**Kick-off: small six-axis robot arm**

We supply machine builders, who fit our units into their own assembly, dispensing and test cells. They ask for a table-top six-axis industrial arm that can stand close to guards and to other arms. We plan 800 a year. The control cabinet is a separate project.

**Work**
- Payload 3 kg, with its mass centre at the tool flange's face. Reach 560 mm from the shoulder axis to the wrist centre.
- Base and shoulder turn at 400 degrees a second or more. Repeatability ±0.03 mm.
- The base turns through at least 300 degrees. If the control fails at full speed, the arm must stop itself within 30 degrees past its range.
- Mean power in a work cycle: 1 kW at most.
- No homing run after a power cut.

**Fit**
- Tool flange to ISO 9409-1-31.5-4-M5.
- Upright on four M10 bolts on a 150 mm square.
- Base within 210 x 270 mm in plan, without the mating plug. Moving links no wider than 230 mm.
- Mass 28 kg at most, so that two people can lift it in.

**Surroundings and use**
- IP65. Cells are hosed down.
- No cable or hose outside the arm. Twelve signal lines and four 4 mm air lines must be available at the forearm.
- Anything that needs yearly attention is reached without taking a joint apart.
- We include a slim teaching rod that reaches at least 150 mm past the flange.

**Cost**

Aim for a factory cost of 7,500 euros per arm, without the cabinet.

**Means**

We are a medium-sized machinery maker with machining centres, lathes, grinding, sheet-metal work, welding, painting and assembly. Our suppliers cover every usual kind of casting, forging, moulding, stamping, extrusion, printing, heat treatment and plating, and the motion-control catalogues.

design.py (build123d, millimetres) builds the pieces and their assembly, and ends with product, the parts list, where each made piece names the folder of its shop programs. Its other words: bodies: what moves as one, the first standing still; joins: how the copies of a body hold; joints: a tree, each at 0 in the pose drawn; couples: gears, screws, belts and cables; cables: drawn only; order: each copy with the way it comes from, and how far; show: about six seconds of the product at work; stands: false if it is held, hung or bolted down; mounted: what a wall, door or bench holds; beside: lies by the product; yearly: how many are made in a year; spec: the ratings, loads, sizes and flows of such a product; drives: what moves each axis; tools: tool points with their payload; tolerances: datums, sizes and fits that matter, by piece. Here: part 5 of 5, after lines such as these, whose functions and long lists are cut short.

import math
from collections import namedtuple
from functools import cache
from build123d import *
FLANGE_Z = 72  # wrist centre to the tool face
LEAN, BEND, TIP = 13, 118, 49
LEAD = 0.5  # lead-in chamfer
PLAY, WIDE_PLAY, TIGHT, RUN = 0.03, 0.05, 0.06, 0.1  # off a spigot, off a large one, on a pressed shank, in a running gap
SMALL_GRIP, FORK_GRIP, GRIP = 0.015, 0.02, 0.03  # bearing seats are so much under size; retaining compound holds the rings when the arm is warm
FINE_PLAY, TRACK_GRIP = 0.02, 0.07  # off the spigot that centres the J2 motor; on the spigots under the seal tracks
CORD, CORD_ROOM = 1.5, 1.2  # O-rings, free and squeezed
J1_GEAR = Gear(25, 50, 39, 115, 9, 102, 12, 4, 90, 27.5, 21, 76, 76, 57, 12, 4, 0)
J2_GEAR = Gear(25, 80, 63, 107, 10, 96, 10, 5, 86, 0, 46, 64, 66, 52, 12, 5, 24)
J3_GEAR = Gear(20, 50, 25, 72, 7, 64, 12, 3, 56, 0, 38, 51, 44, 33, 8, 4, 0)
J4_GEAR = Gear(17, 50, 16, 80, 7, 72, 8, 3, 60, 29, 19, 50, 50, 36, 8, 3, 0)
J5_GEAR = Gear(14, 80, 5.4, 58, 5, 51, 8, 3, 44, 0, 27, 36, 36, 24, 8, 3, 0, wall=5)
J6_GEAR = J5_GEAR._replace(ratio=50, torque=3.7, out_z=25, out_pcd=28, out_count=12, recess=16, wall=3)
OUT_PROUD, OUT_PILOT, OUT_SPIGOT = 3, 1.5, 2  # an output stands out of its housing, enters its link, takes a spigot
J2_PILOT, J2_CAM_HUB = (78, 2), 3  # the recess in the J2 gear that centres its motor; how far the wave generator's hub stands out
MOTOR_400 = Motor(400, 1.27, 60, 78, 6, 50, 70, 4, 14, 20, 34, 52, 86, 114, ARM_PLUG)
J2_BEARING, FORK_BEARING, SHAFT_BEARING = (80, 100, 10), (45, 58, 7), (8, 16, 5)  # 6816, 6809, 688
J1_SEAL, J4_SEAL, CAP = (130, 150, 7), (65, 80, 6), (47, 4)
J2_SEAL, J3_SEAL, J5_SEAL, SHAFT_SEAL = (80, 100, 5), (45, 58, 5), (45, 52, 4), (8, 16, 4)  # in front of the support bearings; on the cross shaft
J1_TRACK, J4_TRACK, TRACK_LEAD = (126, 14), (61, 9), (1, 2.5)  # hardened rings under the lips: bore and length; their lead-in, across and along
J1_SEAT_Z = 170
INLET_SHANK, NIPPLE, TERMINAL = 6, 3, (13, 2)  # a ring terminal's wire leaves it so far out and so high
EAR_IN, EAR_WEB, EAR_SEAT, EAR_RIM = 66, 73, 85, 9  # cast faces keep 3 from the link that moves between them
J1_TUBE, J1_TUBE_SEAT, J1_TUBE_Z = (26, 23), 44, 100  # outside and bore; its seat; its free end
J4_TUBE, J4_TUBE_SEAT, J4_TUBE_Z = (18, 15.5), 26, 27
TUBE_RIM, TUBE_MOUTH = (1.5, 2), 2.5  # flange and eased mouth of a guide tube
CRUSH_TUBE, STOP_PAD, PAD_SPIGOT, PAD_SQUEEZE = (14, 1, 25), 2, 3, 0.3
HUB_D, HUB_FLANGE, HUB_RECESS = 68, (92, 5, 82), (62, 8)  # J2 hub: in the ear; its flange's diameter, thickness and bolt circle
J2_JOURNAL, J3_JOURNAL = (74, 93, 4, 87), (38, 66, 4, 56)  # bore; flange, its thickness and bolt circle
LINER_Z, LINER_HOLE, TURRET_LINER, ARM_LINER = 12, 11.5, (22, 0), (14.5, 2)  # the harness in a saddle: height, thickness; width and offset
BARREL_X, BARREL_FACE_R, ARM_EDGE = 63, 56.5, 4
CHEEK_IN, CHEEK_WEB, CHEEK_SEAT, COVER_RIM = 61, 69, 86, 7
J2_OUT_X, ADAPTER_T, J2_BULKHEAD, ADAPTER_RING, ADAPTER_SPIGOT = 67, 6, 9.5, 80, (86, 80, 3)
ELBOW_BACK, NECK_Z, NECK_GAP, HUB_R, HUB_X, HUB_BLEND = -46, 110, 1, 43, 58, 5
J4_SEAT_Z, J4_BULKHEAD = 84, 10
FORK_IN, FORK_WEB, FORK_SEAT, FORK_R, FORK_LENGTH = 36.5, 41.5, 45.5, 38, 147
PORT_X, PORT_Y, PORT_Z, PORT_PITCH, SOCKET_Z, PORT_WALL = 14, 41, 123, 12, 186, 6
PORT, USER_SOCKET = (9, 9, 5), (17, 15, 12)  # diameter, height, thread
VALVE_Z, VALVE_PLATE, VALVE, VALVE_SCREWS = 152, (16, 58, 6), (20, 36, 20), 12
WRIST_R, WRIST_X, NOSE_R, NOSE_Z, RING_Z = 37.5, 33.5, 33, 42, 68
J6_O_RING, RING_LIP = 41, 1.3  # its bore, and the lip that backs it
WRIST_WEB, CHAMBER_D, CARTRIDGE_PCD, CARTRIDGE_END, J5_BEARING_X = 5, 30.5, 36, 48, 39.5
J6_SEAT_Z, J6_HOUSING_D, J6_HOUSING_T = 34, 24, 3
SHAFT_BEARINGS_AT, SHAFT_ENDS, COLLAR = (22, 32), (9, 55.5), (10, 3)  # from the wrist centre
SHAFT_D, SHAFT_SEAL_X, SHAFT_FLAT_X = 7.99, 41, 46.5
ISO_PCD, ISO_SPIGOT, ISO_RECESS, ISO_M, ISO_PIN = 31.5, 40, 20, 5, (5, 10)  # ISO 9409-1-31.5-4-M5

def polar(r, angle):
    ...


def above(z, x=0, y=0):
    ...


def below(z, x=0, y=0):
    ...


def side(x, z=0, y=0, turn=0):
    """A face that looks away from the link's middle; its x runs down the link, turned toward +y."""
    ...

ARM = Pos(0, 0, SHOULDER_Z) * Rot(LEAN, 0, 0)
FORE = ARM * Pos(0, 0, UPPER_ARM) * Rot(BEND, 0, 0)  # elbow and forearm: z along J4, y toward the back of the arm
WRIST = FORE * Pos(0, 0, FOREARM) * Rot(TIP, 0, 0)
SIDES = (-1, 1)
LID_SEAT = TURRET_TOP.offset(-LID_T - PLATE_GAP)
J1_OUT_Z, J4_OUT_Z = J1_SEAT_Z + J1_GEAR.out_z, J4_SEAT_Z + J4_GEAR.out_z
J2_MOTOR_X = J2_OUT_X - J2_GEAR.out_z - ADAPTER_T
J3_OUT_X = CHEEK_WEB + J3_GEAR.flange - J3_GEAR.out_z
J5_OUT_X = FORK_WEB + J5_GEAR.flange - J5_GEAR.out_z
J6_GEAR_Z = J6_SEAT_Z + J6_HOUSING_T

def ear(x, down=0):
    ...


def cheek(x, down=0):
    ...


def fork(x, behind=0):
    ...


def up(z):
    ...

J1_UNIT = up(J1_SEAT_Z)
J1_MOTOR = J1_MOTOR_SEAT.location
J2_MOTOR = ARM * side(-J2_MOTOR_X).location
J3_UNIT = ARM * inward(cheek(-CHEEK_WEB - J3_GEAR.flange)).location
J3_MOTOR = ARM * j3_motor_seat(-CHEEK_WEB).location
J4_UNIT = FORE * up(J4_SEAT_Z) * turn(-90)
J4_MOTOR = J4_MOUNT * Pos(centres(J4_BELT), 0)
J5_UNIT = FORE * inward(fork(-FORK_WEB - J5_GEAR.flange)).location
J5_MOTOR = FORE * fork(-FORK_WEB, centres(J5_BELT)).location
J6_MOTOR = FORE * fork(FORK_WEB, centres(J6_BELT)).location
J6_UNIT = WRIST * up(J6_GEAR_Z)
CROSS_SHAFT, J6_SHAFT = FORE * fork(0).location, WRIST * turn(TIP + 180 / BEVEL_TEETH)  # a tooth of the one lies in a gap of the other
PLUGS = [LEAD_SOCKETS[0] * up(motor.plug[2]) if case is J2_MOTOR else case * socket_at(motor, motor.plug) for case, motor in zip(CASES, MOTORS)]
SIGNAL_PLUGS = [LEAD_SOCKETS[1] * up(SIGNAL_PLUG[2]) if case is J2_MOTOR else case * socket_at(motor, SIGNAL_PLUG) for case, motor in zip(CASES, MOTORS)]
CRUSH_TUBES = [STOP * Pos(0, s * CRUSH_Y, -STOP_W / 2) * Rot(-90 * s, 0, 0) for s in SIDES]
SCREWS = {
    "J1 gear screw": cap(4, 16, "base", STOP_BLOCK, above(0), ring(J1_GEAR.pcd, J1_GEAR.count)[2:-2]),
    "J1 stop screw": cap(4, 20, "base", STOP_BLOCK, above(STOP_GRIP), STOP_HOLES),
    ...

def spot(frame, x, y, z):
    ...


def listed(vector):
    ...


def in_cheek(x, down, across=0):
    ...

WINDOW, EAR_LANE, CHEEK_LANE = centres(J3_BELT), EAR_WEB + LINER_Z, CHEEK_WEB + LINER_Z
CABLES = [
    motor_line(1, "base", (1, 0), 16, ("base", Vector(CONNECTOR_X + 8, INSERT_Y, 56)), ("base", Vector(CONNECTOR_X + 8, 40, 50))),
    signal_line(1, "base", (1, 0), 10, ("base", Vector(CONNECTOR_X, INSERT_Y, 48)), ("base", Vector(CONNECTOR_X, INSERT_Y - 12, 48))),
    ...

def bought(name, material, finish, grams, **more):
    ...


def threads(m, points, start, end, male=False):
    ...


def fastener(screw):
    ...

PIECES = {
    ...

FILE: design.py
    "J6 O-ring": {"bought": f"ORING {J6_O_RING}x{CORD}"},
    "J1 stop buffer": bought(f"polyurethane buffer plug, head {CRUSH_TUBE[0]} x {STOP_PAD + PAD_SQUEEZE}, 95 Shore A", "TPU", "red plastic", 0.8),
    **{f"{link} saddle liner": bought(f"split cable clamp insert 25 x 19, opening {wide} x {LINER_HOLE}, nbr", "rubber", "black rubber", 4) for link, (wide, _) in (("Turret", TURRET_LINER), ("Arm", ARM_LINER))},
    "Tool pin": {"bought": "ISO2338 {}x{}".format(*ISO_PIN)},
    "Main connector": bought("heavy-duty connector size 16B, bulkhead housing with its gasket, keyed insert with 72 contacts and earth, 250 V 10 A, IP65", "aluminium", "dark grey paint", 220),
    "Air inlet": bought("bulkhead push-in fitting M10x1, 4 mm tube", "brass", "nickel", 14, threads=threads(10, [(0, 0)], 0, -INLET_SHANK, True)),
    "Air port": bought("bulkhead push-in fitting M5, 4 mm tube", "brass", "nickel", 3, threads=threads(PORT[2], [(0, 0)], 0, -PORT_WALL, True)),
    "Breather": bought("two-stage breather M6: membrane that vents both ways, and umbrella valve for 50 l/min, IP65", "stainless steel", "stainless steel", 4, threads=threads(6, [(0, 0)], 0, -6, True)),
    "Earth terminal": bought("ring terminal M4, 1.5 mm2", "copper", "tin", 0.8),
    "User socket": bought("circular panel socket M12, 12 pins, 30 V 1.5 A, IP67", "brass", "nickel", 18,
                          threads=threads(USER_SOCKET[2], [(0, 0)], 0, -PORT_WALL, True) + threads(USER_SOCKET[2], [(0, 0)], 3, USER_SOCKET[1] - 4, True)),
    "Socket cap": bought("screw cap M12 for a circular socket", "PA6", "black plastic", 2, threads=threads(USER_SOCKET[2], [(0, 0)], 4, USER_SOCKET[1] - 4)),
    "Valve block": bought("solenoid valve block, two 5/2 valves, 24 V 0.35 W, 7 bar", "aluminium", "light grey plastic", 38, threads=threads(3, [(0, s * VALVE_SCREWS) for s in SIDES], 0, -7)),
    "Battery pack": bought("encoder battery 3.6 V 5.2 Ah, two ER14505 primary cells in a case with fuse and keyed socket", "plastic", "blue plastic", 42),
    "Battery plug": bought("keyed plug, 2 poles, 2 mm pitch", "PA6", "white plastic", 0.2),
    "Lead grommet": bought("cable grommet 4 x 6 for a 3 mm plate, nbr", "rubber", "black rubber", 0.2),
    "Board spacer": bought("aluminium round spacer M3 x 6, plain, outside 6", "aluminium", "aluminium", 0.3),
    **{f"J{axis} plate washer": {"bought": f"ISO7089 M{SCREWS[f'J{axis} plate screw'].m}"} for axis in (1, 3, 4, 5, 6)},
    **{name: fastener(s) for name, s in SCREWS.items()},
}
COUNT = {
    **{name: len(s.places) for name, s in SCREWS.items()},
    **{f"J{axis} plate washer": len(SCREWS[f"J{axis} plate screw"].places) for axis in (1, 3, 4, 5, 6)},
    **{f"{link} {part}": 2 for link in ("Ear", "Arm", "Forearm") for part in ("cover", "gasket")},
    "Wrist motor plate": 2, "Board spacer": 4, "Earth terminal": 3, "Air port": 4, "Fixture pin": 4, "J1 crush tube": 2, "J1 stop buffer": 2,
    **{f"J{axis} input bearing {part} ring": 2 for axis in (3, 5) for part in ("outer", "inner")},
}


def copies(*names):
    """All copies of each piece; a name that ends in its number stands for that copy alone."""
    return [copy for name in names for copy in ([name] if name not in PIECES else [f"{name}-{k + 1}" for k in range(COUNT.get(name, 1))])]


BODIES = {
    "base": ["Base"],
    "turret": ["Turret", "J1 gear output", "J1 seal", "J1 stop slider", "J1 stop buffer", "J1 crush tube", "J1 stop keeper", "J1 guide tube", "J1 guide funnel",
               "Lid gasket", "Lid", "J2 hub", "J2 gear output", "J2 gear cap", "J2 cable guide", "Turret saddle liner",
               "J2 journal", "J2 bearing inner ring", "Cable saddle-1", "Earth terminal-3", "Ear gasket", "Ear cover"],
    "upper arm": ["Upper arm", "J2 gear housing", "J2 adapter", "J2 O-ring", "J2 motor", "J2 bearing outer ring", "J2 bearing balls", "J3 gear housing", "J3 motor", "J3 motor plate",
                  "J3 plate washer", "J3 belt", "J3 journal", "Support bearing inner ring-1", "Cable saddle-2", "Arm gasket", "Arm cover",
                  "J2 seal", "J2 gear seal", "J2 lead socket", "Arm motor plug-2", "Arm motor plug-3", "Arm saddle liner", "J2 signal socket", "Signal plug-2", "Signal plug-3",
                  "J2 cable drum", "J2 race liner", "J2 hatch", "J2 hatch gasket", "J2 hatch shoe", "J3 input bearing outer ring-1"],
    "elbow": ["Elbow", "J3 gear output", "Support bearing outer ring-1", "Support bearing balls-1", "J4 gear housing", "J4 motor mount", "J4 plate washer", "J4 motor", "J4 belt", "J4 seal",
              "J3 seal", "Wrist motor plug-1", "Signal plug-4", "J3 input bearing outer ring-2", "Elbow gasket", "Elbow cover"],
    "forearm": ["Forearm", "J4 gear output", "J4 guide tube", "Sealing cap", "J5 gear housing", "J5 motor", "J6 motor", "Wrist motor plate", "J5 plate washer", "J6 plate washer",
                "J5 belt", "J6 belt", "Support bearing outer ring-2", "Support bearing balls-2", "Valve plate", "Valve block", "Air port", "User socket", "Socket cap", "Forearm gasket", "Forearm cover",
                "J4 guide funnel", "J4 seal track", "J5 seal", "Wrist motor plug-2", "Wrist motor plug-3", "Signal plug-5", "Signal plug-6", "J5 input bearing outer ring-1"],
    "wrist": ["Wrist", "J5 gear output", "Wrist cartridge", "Support bearing inner ring-2", "J6 input housing", *(f"Shaft bearing outer ring-{k}" for k in (1, 2, 3, 4)), "J6 gear housing", "J6 O-ring", "Wrist ring",
              "Cross shaft seal", "J5 input bearing outer ring-2"],
    "flange": ["Tool flange", "J6 gear output", "J6 gear cap", "Tool pin", "Tool body", "Rod holder", "Rod", "Rod tip"],
    "J1 input": ["J1 gear input", "J1 pulley"],
    "J1 rotor": ["J1 rotor", "J1 motor pulley"],
    "J2 rotor": ["J2 rotor", "J2 gear input"],
    "J3 input": ["J3 gear input", "J3 pulley", "J3 input bearing inner ring"],
    "J3 rotor": ["J3 rotor", "J3 motor pulley"],
    "J4 input": ["J4 gear input", "J4 pulley"],
    "J4 rotor": ["J4 rotor", "J4 motor pulley"],
    "J5 input": ["J5 gear input", "J5 pulley", "J5 input bearing inner ring"],
    "J5 rotor": ["J5 rotor", "J5 motor pulley"],
    "J6 input": ["Bevel shaft-2", "J6 gear input", "Mitre gear-2", "Mitre shim-2", "Shaft spacer-2", "Shaft bearing inner ring-3", "Shaft bearing inner ring-4"],
    "cross shaft": ["Bevel shaft-1", "Cross pulley", "Mitre gear-1", "Mitre shim-1", "Shaft spacer-1", "Shaft bearing inner ring-1", "Shaft bearing inner ring-2"],
    "J6 rotor": ["J6 rotor", "J6 motor pulley"],
}

X, Y, Z = Vector(1, 0, 0), Vector(0, 1, 0), Vector(0, 0, 1)
ALONG_ARM, ALONG_FORE, ALONG_TOOL, ARM_BACK, FORE_TOP = Plane(ARM).z_dir, Plane(FORE).z_dir, Plane(WRIST).z_dir, Plane(ARM).y_dir, Plane(FORE).y_dir


def hinge(name, parent, child, frame, axis, limits=None, drawn=0):
    return {"name": name, "type": "hinge", "on": parent, "moves": child, "at": listed(frame.position), "axis": [round(v, 6) for v in axis], **({"range": [v - drawn for v in limits]} if limits else {})}


def spindle(name, parent, frame, axis):
    return hinge(name, parent, name, frame, axis)


def geared(axis, gear, name=None, sense=-1):
    return {"follows": name or f"J{axis} input", "drive": f"J{axis}", "ratio": sense * gear.ratio, "between": copies(f"J{axis} gear input", f"J{axis} gear output"), "unit": True}


def belted(axis, driven, *pulleys):
    return {"follows": f"J{axis} rotor", "drive": driven, "between": copies(*pulleys), "belt": f"J{axis} belt-1"}


def drive(axis, rated, peak, speed, **more):
    return {"joint": f"J{axis}", "by": copies(f"J{axis} motor", f"J{axis} rotor"), "rated": rated, "peak": peak, "speed": speed, "brake": True, **more}


def put(names, way=None, travel=0):
    names = [names] if isinstance(names, str) else names
    return {"put": copies(*names), **({"from": [round(v, 6) for v in way], "travel": travel} if way else {})}


def screw_in(name, travel=60):
    """One step for each direction in which these screws are driven."""
    ways = {}
    for copy, place in zip(copies(name), SCREWS[name].places):
        ways.setdefault(tuple(round(v, 6) + 0 for v in Plane(place).z_dir), []).append(copy)
    return [put(names, way, travel) for way, names in ways.items()]


def unit(name, *steps):
    return {"group": name, "steps": [step for more in steps for step in (more if isinstance(more, list) else [more])]}


def gear_parts(axis):
    bearings = [f"J{axis} input bearing {part} ring" for part in ("outer", "inner") if axis in (3, 5)]
    return [*(f"J{axis} gear {part}" for part in ("housing", "output", "input")), *bearings]


def bearing_parts(name, k=1):
    return [f"{name} {part}-{k}" for part in ("outer ring", "balls", "inner ring")]


def motor_unit(axis, plate, pulley_copy, way):
    return unit(f"J{axis} motor unit", put([f"J{axis} motor", f"J{axis} rotor"]), put(plate, way, 40), screw_in(f"J{axis} motor screw", 110), put(pulley_copy, way, 40), screw_in(f"J{axis} motor set screw"))


def bevel_unit(housing, k, way, screw):
    inner, outer = ([f"Shaft bearing {part} ring-{n}" for part in ("outer", "inner")] for n in (2 * k - 1, 2 * k))
    return [put(housing), put(outer, way, 30), put(f"Bevel shaft-{k}", way, 50), put(f"Shaft spacer-{k}", -way, 30), put(inner, -way, 30),
            put(f"Mitre shim-{k}", -way, 30), put(f"Mitre gear-{k}", -way, 30), *screw_in(screw)]


def close(gasket_copy, cover_copy, way):
    return [put(gasket_copy, way, 30), put(cover_copy, way, 30)]


def through_window(copy, place):
    """A plug of the J3 motor comes in through the window in the far cheek."""
    return {"put": [copy], "path": [[26, 0, 0], listed(in_cheek(1, WINDOW)[1] - Vector(1, place.position.Y, place.position.Z)), [70, 0, 0]]}


def wound(axis):  # with the motor loose, a belt is hooked on its pulley and slid onto the plain one (at J4, as the motor goes in); it is listed as wound
    return {"put": copies(f"J{axis} belt"), "in_place": "wound"}


ORDER = unit(
    "robot",
    put("Base"), put("J1 seal track", Z, 30),
    unit("J1 gear unit", put(gear_parts(1)), put("J1 pulley", -Z, 20), screw_in("J1 pulley screw")), put("@J1 gear unit", Z, 70),
    screw_in("J1 gear screw"), put("J1 stop block", Z, 30), screw_in("J1 stop screw"),
    motor_unit(1, "J1 motor plate", "J1 motor pulley", Z), {"put": ["@J1 motor unit"], "path": [[0, 0, -6], [0, -3, 0], [0, 0, -140]]},
    put("J1 plate washer", -Z, 120), wound(1), screw_in("J1 plate screw", 130), put(["Arm motor plug-1", "Signal plug-1"], -Z, 40), put("Earth terminal-2", -Z, 130), screw_in("Base earth screw", 130),
    unit("turret unit", put("Turret"),
         put("J1 guide tube", -Z, 60),
         unit("slider unit", put("J1 stop slider"), *(put(f"J1 {part}-{k}", Plane(place).z_dir, 10) for part in ("stop buffer", "crush tube") for k, place in enumerate(CRUSH_TUBES, 1))),
         put("@slider unit", -Z, 70), put("J1 stop keeper", -Z, 60), screw_in("Keeper screw"), put("J1 seal", -Z, 70)),
    put("@turret unit", Z, 110), screw_in("J1 output screw"), put("J1 guide funnel", -Z, 120),
    unit("arm unit", put("Upper arm"), screw_in("Upper arm plug", 20), {"put": copies("J2 race liner"), "in_place": "wound"}, put(bearing_parts("J2 bearing"), X, 30), put("J2 seal", X, 20),
         put("J2 adapter", -X, 60), put("J2 O-ring", -X, 60), put(gear_parts(2), -X, 60), screw_in("J2 gear screw"), put("J2 gear seal", -X, 20)),
    {"put": ["@arm unit"], "path": [[(J2_OUT_X - BARREL_X) / 2, 0, 0], listed(ALONG_ARM * 140)]},  # in the middle of the fork, then across into the ear
    put("J2 hub", -X, 40), screw_in("J2 hub screw"), screw_in("J2 output screw"),
    put(["J2 motor", "J2 rotor"], X, 150), screw_in("J2 motor screw", 130), screw_in("J2 shaft screw"), put("J2 gear cap", -X, 30), put("J2 cable drum", X, 110),
    put("J2 journal", X, 60), screw_in("J2 journal screw"), put("J2 cable guide", X, 50), screw_in("Guide screw"),
    motor_unit(3, "J3 motor plate", "J3 motor pulley", -X), put("@J3 motor unit", -X, 120), put("J3 plate washer", -X, 30), screw_in("J3 plate screw"),
    through_window("Arm motor plug-3", PLUGS[2]), through_window("Signal plug-3", SIGNAL_PLUGS[2]),
    put(["J2 lead socket", "J2 signal socket"], X, 30), screw_in("Lead socket screw"), put(["Arm motor plug-2", "Signal plug-2"], X, 20),
    unit("elbow unit", put("Elbow"), put(bearing_parts("Support bearing"), X, 20), put("J3 seal", X, 20),
         unit("J4 gear unit", put(gear_parts(4)), put("J4 pulley", -ALONG_FORE, 20), screw_in("J4 pulley screw")), put("@J4 gear unit", ALONG_FORE, 80),
         screw_in("J4 gear screw"), put("J4 seal", ALONG_FORE, 20)),
    put("@elbow unit", ALONG_ARM, 170),
    unit("J3 gear unit", put(gear_parts(3)), put("J3 pulley", -X, 30), screw_in("J3 gear set screw")), put("@J3 gear unit", -X, 60),
    screw_in("J3 gear screw"), screw_in("J3 output screw", 150), put("J3 journal", X, 50), screw_in("J3 journal screw"), wound(3),
    motor_unit(4, "J4 motor mount", "J4 motor pulley", ALONG_FORE), put("@J4 motor unit", -ALONG_FORE, 120), put("J4 plate washer", -ALONG_FORE, 110), wound(4), screw_in("J4 plate screw", 120),
    unit("forearm unit", put("Forearm"), put("J5 seal", X, 20), put(bearing_parts("Support bearing", 2), X, 20), put("J4 seal track", -ALONG_FORE, 20), put("J4 guide tube", -ALONG_FORE, 30)),
    put("@forearm unit", ALONG_FORE, 90), screw_in("J4 output screw", 260), put("Sealing cap", ALONG_FORE, 110),
    put("J4 guide funnel", -ALONG_FORE, 100), put(["Wrist motor plug-1", "Signal plug-4"], -ALONG_FORE, 30),
    unit("wrist unit", put("Wrist"), screw_in("Grease plug", 20)), put("@wrist unit", ALONG_FORE, 100),
    unit("J5 gear unit", put(gear_parts(5)), put("J5 pulley", -X, 20), screw_in("J5 gear set screw")), put("@J5 gear unit", -X, 40),
    screw_in("J5 gear screw"), screw_in("J5 output screw", 80),
    unit("J6 input unit", bevel_unit("J6 input housing", 2, ALONG_TOOL, "J6 mitre set screw")), put("@J6 input unit", ALONG_TOOL, 50),
    put(gear_parts(6), ALONG_TOOL, 30), screw_in("J6 shaft screw", 20), put("J6 O-ring", ALONG_TOOL, 20), put("Wrist ring", ALONG_TOOL, 40), screw_in("J6 gear screw"),
    unit("cartridge unit", bevel_unit("Wrist cartridge", 1, X, "Cross gear set screw"), put("Cross shaft seal", X, 20), put("Cross pulley", X, 20), screw_in("Cross pulley set screw")),
    put("@cartridge unit", X, 50), screw_in("Cartridge screw"),
    motor_unit(6, "Wrist motor plate-2", "J6 motor pulley", X), put("@J6 motor unit", X, 110), put("J6 plate washer", X, 20), put(["Wrist motor plug-3", "Signal plug-6"], -X, 30),
    motor_unit(5, "Wrist motor plate-1", "J5 motor pulley", -X), put("@J5 motor unit", -X, 110), put("J5 plate washer", -X, 20), put(["Wrist motor plug-2", "Signal plug-5"], X, 30),
    wound(5), screw_in("J5 plate screw"), wound(6), screw_in("J6 plate screw"),
    put("Air port", FORE_TOP, 30), put("User socket", FORE_TOP, 30), put("Socket cap", FORE_TOP, 20),
    unit("valve unit", put("Valve block"), put("Valve plate", -X, 10), screw_in("Valve screw")), put("@valve unit", -X, 40), screw_in("Valve plate screw"),
    unit("flange unit", put("Tool flange"), put("Tool pin", ALONG_TOOL, 20), put("J6 gear cap", ALONG_TOOL, 20)), put("@flange unit", ALONG_TOOL, 20), screw_in("Flange screw", 30),
    put("Earth terminal-3", -X, 30), screw_in("Turret earth screw"),
    put("Turret saddle liner", X, 30), put("Cable saddle-1", X, 30), screw_in("Turret saddle screw"),
    put("Arm saddle liner", X, 30), put("Cable saddle-2", X, 30), screw_in("Arm saddle screw"),
    unit("hatch unit", put("J2 hatch shoe"), put("J2 hatch", ARM_BACK, 10), screw_in("J2 shoe screw", 20)),
    put("J2 hatch gasket", ARM_BACK, 20), put("@hatch unit", ARM_BACK, 40), screw_in("J2 hatch screw"),
    unit("connector unit", put("Connector plate"), put("Main connector", Y, 30), screw_in("Connector screw"), put("Air inlet", Y, 20), put("Breather", Y, 20), put("Earth terminal-1", -Y, 20), screw_in("Plate earth screw")),
    close("Connector gasket", "@connector unit", Y), screw_in("Connector plate screw"),
    unit("battery unit", put("Battery bracket"), put("Lead grommet", -X, 10), put("Board spacer", X, 10), put("Encoder board", X, 10), screw_in("Board screw")),
    put("@battery unit", -X, 40), screw_in("Bracket screw"), put("Battery pack", -X, 30), screw_in("Battery screw"), put("Battery plug", -Z, 8),
    close("Battery gasket", "Battery cover", -X), screw_in("Battery cover screw"),
    close("Floor gasket", "Floor plate", -Z), screw_in("Floor plate screw"),
    *({"put": copies(name), "path": [listed(LID_SEAT.z_dir * 12), [0, 140, 0]]} for name in ("Lid gasket", "Lid")), screw_in("Lid screw", 20), screw_in("Turret plug", 20),
    *(close(f"{link} gasket-{k}", f"{link} cover-{k}", s * X) for link in ("Ear", "Arm", "Forearm") for k, s in enumerate(SIDES, 1)),
    screw_in("Ear cover screw"), screw_in("Arm cover screw"), screw_in("Forearm cover screw"),
    close("Elbow gasket", "Elbow cover", -ALONG_FORE), screw_in("Elbow cover screw"),
    unit("tool unit", put("Tool body"), put("Rod holder", ALONG_TOOL, 20)), put("@tool unit", ALONG_TOOL, 20), screw_in("Tool screw"),
    unit("rod unit", put("Rod"), put("Rod tip", ALONG_TOOL, 20)), put("@rod unit", ALONG_TOOL, 40), screw_in("Rod clamp screw"),
    unit("fixture", put("Fixture block"), put("Fixture pin", Z, 20), put("Work board", Z, 10), put("Work part", Z, 10)), put("@fixture", -Y, 100),
)["steps"]

PRESSED = [  # the dowels (m6 in H7), the seals and the caps are drawn without their oversize
    ("J1 seal", "Turret"), ("J1 guide tube", "Turret"), ("J2 bearing outer ring", "Upper arm"),
    ("Support bearing outer ring-1", "Elbow"), ("Support bearing outer ring-2", "Forearm"), ("J4 seal", "Elbow"), ("J4 guide tube", "Forearm"), ("Sealing cap", "Forearm"),
    *((f"Shaft bearing outer ring-{k}", "Wrist cartridge" if k < 3 else "J6 input housing") for k in (1, 2, 3, 4)),
    ("J1 seal track", "Base"), ("J4 seal track", "Forearm"), ("J2 seal", "Upper arm"), ("J2 gear seal", "Upper arm"), ("J3 seal", "Elbow"), ("J5 seal", "Forearm"),
    ("Cross shaft seal", "Wrist cartridge"), ("J2 gear cap", "J2 hub"), ("J6 gear cap", "Tool flange"),
    # The plugs hold by their friction ribs and latches, and come out by hand
    ("Battery plug", "Battery pack"), ("Arm motor plug-1", "J1 motor"), ("Arm motor plug-2", "J2 lead socket"), ("Arm motor plug-3", "J3 motor"),
    *((f"Wrist motor plug-{k}", f"J{k + 3} motor") for k in (1, 2, 3)), *((f"Signal plug-{k}", "J2 signal socket" if k == 2 else f"J{k} motor") for k in range(1, 7)),
    ("Tool pin", "Tool flange"), ("Rod holder", "Tool body"), *((pin, "Fixture block") for pin in copies("Fixture pin")),
]
SNAPPED = [("J1 guide funnel", "J1 guide tube"), ("J4 guide funnel", "J4 guide tube"), ("J2 cable drum", "J2 motor")]
GLUED = [  # retaining compound; the liner, the buffers and the lens are bonded
    ("J2 race liner", "Upper arm"), ("Rod tip", "Rod"), *((pad, "J1 stop slider") for pad in copies("J1 stop buffer")), ("Work part", "Work board"),
]


def point_on(plane, r, depth=0):
    return listed(plane.from_local_coords((*polar(r, 10), -depth)))


def held_to(datum, *fits, position=0.04, ra=1.6, faces=()):
    """A piece's datum face (plane, radius), its fits (plane, diameter, grade), the first of which is datum B, and faces (plane, radius) that set a mesh."""
    features = [{"at": point_on(plane, d / 2, 2 * LEAD), "size": grade, "position": position, "ra": ra} for plane, d, grade in fits]
    features += [{"at": point_on(*face), "place": 0.03} for face in faces]
    return {"general": "ISO 2768-mK", "datums": [point_on(*datum), features[0]["at"]], "features": features}


TOLERANCES = {
    "Base": held_to((above(J1_SEAT_Z), J1_GEAR.od / 2), (above(J1_SEAT_Z), J1_GEAR.body, "H7"), (above(J1_SEAT_Z), J1_TRACK[0] + TRACK_GRIP, "js7")),
    "Turret": held_to((ear(-EAR_WEB), HUB_FLANGE[0] / 2 - 1), (ear(-EAR_WEB), HUB_D, "H7"), (ear(EAR_WEB), J2_BEARING[0], "H7"), (below(J1_OUT_Z + TUBE_RIM[1]), J1_TUBE_SEAT, "H7")),
    "Upper arm": held_to((side(-J2_MOTOR_X), J2_GEAR.od / 2 - 1), (side(-J2_MOTOR_X), ADAPTER_SPIGOT[0], "H7"), (side(BARREL_X), J2_BEARING[1] - GRIP, "JS7"),
                         (cheek(-CHEEK_WEB), J3_GEAR.body, "H7"), (cheek(CHEEK_WEB), FORK_BEARING[0], "H7")),
    "Elbow": held_to((side(-J3_OUT_X), J3_GEAR.out_d / 2 - 1), (side(-J3_OUT_X - OUT_PILOT), J3_GEAR.out_d, "H7"), (side(HUB_X), FORK_BEARING[1] - FORK_GRIP, "JS7"), (above(J4_SEAT_Z), J4_GEAR.body, "H7")),
    "Forearm": held_to((fork(-FORK_WEB), J5_GEAR.od / 2), (fork(-FORK_WEB), J5_GEAR.body, "H7"), (fork(FORK_SEAT), FORK_BEARING[1] - FORK_GRIP, "JS7"),
                       (fork(J5_BEARING_X), J5_SEAL[1], "H8"), (below(J4_OUT_Z + TUBE_RIM[1]), J4_TUBE_SEAT, "H7"), (below(J4_OUT_Z), J4_TRACK[0] + TRACK_GRIP, "js7")),
    "J2 hub": held_to((above(EAR_WEB - J2_OUT_X), HUB_FLANGE[0] / 2 - 1), (above(EAR_WEB - J2_OUT_X), HUB_D - WIDE_PLAY, "js7")),
    "J2 adapter": held_to((above(ADAPTER_T), J2_GEAR.od / 2 - 1), (above(ADAPTER_T + J2_PILOT[1]), J2_PILOT[0] - FINE_PLAY, "js6"), (above(ADAPTER_T), MOTOR_400.pilot, "H6"),
                          (above(0), ADAPTER_SPIGOT[0] - WIDE_PLAY, "js7"), position=0.02),
    **{f"J{axis} guide tube": held_to((above(TUBE_RIM[1]), (seat + TUBE_RIM[0]) / 2), (above(2 * TUBE_RIM[1]), seat + TIGHT, "js7"), (above(-free / 2), d, "h9"), position=0.1)
       for axis, (d, _), seat, free in ((1, J1_TUBE, J1_TUBE_SEAT, J1_OUT_Z - J1_TUBE_Z), (4, J4_TUBE, J4_TUBE_SEAT, J4_OUT_Z - J4_TUBE_Z))},
    "J2 journal": held_to((above(0), J2_JOURNAL[1] / 2 - 1), (above(0), J2_BEARING[0] - WIDE_PLAY, "js7"), ra=0.4),
    "J3 journal": held_to((above(0), J3_JOURNAL[1] / 2 - 1), (above(0), FORK_BEARING[0] - WIDE_PLAY, "js7"), ra=0.4),
    "J1 seal track": held_to((above(0), J1_SEAL[0] / 2 - 0.5), (above(3), J1_TRACK[0], "H6"), (above(3), J1_SEAL[0], "h8"), ra=0.4),
    "J4 seal track": held_to((above(0), J4_SEAL[0] / 2 - 0.5), (above(3), J4_TRACK[0], "H6"), (above(3), J4_SEAL[0], "h8"), ra=0.4),
    "Wrist": held_to((side(SHAFT_BEARINGS_AT[0]), FORK_BEARING[0] / 2 - 1), (side(WRIST_X), FORK_BEARING[0], "H7"), (side(-J5_OUT_X - OUT_PILOT), J5_GEAR.out_d, "H7"),
                     (above(NOSE_Z - 1), J6_GEAR.od, "H7"), (above(J6_SEAT_Z), J6_HOUSING_D, "H7"), faces=[(above(J6_SEAT_Z), J6_HOUSING_D / 2 + 3)]),
    "Wrist cartridge": held_to((above(SHAFT_BEARINGS_AT[0]), SHAFT_BEARING[1] / 2 + 3), (above(J5_BEARING_X), FORK_BEARING[0] - WIDE_PLAY, "js7"),
                               *((above(z + 3), SHAFT_BEARING[1] - SMALL_GRIP, "JS7") for z in SHAFT_BEARINGS_AT), ra=0.4),
    "J6 input housing": held_to((above(J6_SEAT_Z), J6_HOUSING_D / 2 + 3), (above(J6_SEAT_Z - 3), J6_HOUSING_D - PLAY, "js7"), (above(J6_GEAR_Z), J6_GEAR.od - PLAY, "js7"),
                                *((above(z + 3), SHAFT_BEARING[1] - SMALL_GRIP, "JS7") for z in SHAFT_BEARINGS_AT)),
    "Bevel shaft": held_to((above(SHAFT_BEARINGS_AT[1] + SHAFT_BEARING[2]), COLLAR[0] / 2 - 0.5), *((above(z), SHAFT_D, "js6") for z in (SHAFT_BEARINGS_AT[1], SHAFT_SEAL_X + 3)), position=0.02, ra=0.4),
    "Tool flange": held_to((above(FLANGE_Z), ISO_SPIGOT / 2 - 1), (above(FLANGE_Z), ISO_RECESS, "H7"), (above(FLANGE_Z), ISO_SPIGOT - PLAY, "js7")),
}


def move(seconds, **joints):
    return {"move": joints, "seconds": seconds}


product = {
    "name": "Six-axis industrial robot arm, 3 kg",
    "yearly": 800,
    "pieces": PIECES,
    "bodies": {body: copies(*names, *(name for name, s in SCREWS.items() if s.body == body)) for body, names in BODIES.items()},
    "joins": [*([*copies(*pair), "press"] for pair in PRESSED), *([*copies(*pair), "snap"] for pair in SNAPPED), *([*copies(*pair), "glue"] for pair in GLUED),
              *(["Work board-1", pin, "rests"] for pin in copies("Fixture pin"))],
    "joints": [
        hinge("J1", "base", "turret", J1_UNIT, Z, (-170, 170)),
        hinge("J2", "turret", "upper arm", ARM, X, (-110, 120), LEAN),
        hinge("J3", "upper arm", "elbow", FORE, X, (-110, 155), BEND),
        hinge("J4", "elbow", "forearm", J4_UNIT, ALONG_FORE, (-200, 200)),
        hinge("J5", "forearm", "wrist", WRIST, X, (-120, 120), TIP),
        hinge("J6", "wrist", "flange", J6_UNIT, ALONG_TOOL, (-360, 360)),
        spindle("J1 input", "base", J1_UNIT, Z), spindle("J1 rotor", "base", J1_MOTOR, Z),
        spindle("J2 rotor", "upper arm", J2_MOTOR, X),
        spindle("J3 input", "upper arm", J3_UNIT, X), spindle("J3 rotor", "upper arm", J3_MOTOR, X),
        spindle("J4 input", "elbow", J4_UNIT, ALONG_FORE), spindle("J4 rotor", "elbow", J4_MOTOR, ALONG_FORE),
        spindle("J5 input", "forearm", J5_UNIT, X), spindle("J5 rotor", "forearm", J5_MOTOR, X),
        spindle("J6 input", "wrist", J6_UNIT, ALONG_TOOL), spindle("cross shaft", "wrist", CROSS_SHAFT * up(SHAFT_BEARINGS_AT[1]), X), spindle("J6 rotor", "forearm", J6_MOTOR, X),
    ],
    "couples": [
        geared(1, J1_GEAR), belted(1, "J1 input", "J1 motor pulley", "J1 pulley"),
        geared(2, J2_GEAR, "J2 rotor", 1),  # the housing turns, the output stands
        geared(3, J3_GEAR), belted(3, "J3 input", "J3 motor pulley", "J3 pulley"),
        geared(4, J4_GEAR), belted(4, "J4 input", "J4 motor pulley", "J4 pulley"),
        geared(5, J5_GEAR), belted(5, "J5 input", "J5 motor pulley", "J5 pulley"),
        # The J6 belt passes J5, so that J5 turns the flange by a fiftieth too, which the controller takes out; only "drives" says so
        geared(6, J6_GEAR), {"follows": "cross shaft", "drive": "J6 input", "ratio": -1, "between": ["Mitre gear-1", "Mitre gear-2"]},
        belted(6, "cross shaft", "J6 motor pulley", "Cross pulley"),
    ],
    # Each rating is the lower of the gear's own and what the motor gives through it, except J4's, which is set below both. The ranges are the controller's; J1 has a hard stop just past its own.
    # J4's motor brings 0.38 N m to its gear, of which the rated torque takes 0.15 and the idle gear, the lip seal and the harness about 0.12.
    # The controller also couples two of them: J3 folds past 147 degrees only with J4 within 5 degrees of 0, where the forearm lies flat in the arm's hollow.
    "drives": [drive(1, 39, 98, 450), drive(2, 63, 137, 450), drive(3, 25, 56, 525), drive(4, 5.4, 18, 600), drive(5, 5.4, 16, 600), drive(6, 3.7, 12, 800, **{"with": "J5"})],
    "tools": [{"on": "Tool flange-1", "at": listed(spot(WRIST, 0, 0, FLANGE_Z)), "payload_kg": 3}],
    # The cabinet, on 220 V single phase and 1.5 kVA, holds the six amplifiers, J1's with a current limit fixed in its hardware at 1.2 N m of motor torque, and the two-channel stop circuit, which cuts the motors' supply and lets the brakes close.
    # All rails enter by the main connector (10 A a contact), in which the earths and two empty rows part the phases from the low voltages:
    #   motors, 200 V three phase: J1 2.7 A at most, by its limit, J2 2.8 A (8.4 peak), J3 1.6 A (4.8), J4 0.9 A (2.7), J5 and J6 0.6 A (1.8), each from its own amplifier
    #   to the motor's power plug, which carries nothing else; brake, encoder and backup reach it by its signal plug;
    #   brakes, 24 V, 1.6 A in all, from the cabinet's brake relay; encoders, 5 V, 0.6 A in all, with a data pair each;
    #   encoder backup, 3.6 V, 0.6 mA, from the battery pack alone, so that the encoders warn when it runs low; its memory, 5 V, 3 mA;
    #   user lines and valves, 24 V, 1.5 A, the valves by three contacts and cores of their own; earth, to screws of their own on the connector plate, the base and the turret,
    #   and through each motor's earth core and steel screws to the link that carries it.
    # Air, 7 bar at most, runs from the inlet to the two valves and on to the four ports; their exhaust follows the harness to the breather.
    # In order: the lines to the motors J1 to J6, each followed by its signal cable, J2's two flying leads, the user cable, the air line,
    # four valve tubes, the valves' lead, the battery's two leads, the board's lead and the three earth wires.
    "cables": CABLES,
    "order": ORDER,
    "show": [
        move(0.5, J2=2.2, J3=-2.2),
        move(0.7, J2=-18, J3=-12, J5=30),
        move(1.3, J1=75, J2=12, J3=-32, J5=20, J6=180),
        move(1.2, J1=20, J2=-25, J3=-60, J4=150, J5=-95, J6=-180),
        move(1.2, J1=-100, J2=20, J3=-35, J4=0, J5=15, J6=90),
        move(1, J1=0, J2=-18, J3=-12, J5=30, J6=0),
        move(0.7, J2=0, J3=0, J5=0),
    ],
    "tolerances": TOLERANCES,
    "stands": False,
    "mounted": ["Base-1"],
    "beside": ["Fixture block-1"],
    "spec": {"grams": 23400, "ip": 65, "watts": 1000, "mates": [["Tool flange-1", "PCD 31.5"], ["Base-1", "holes 150"]]},
}
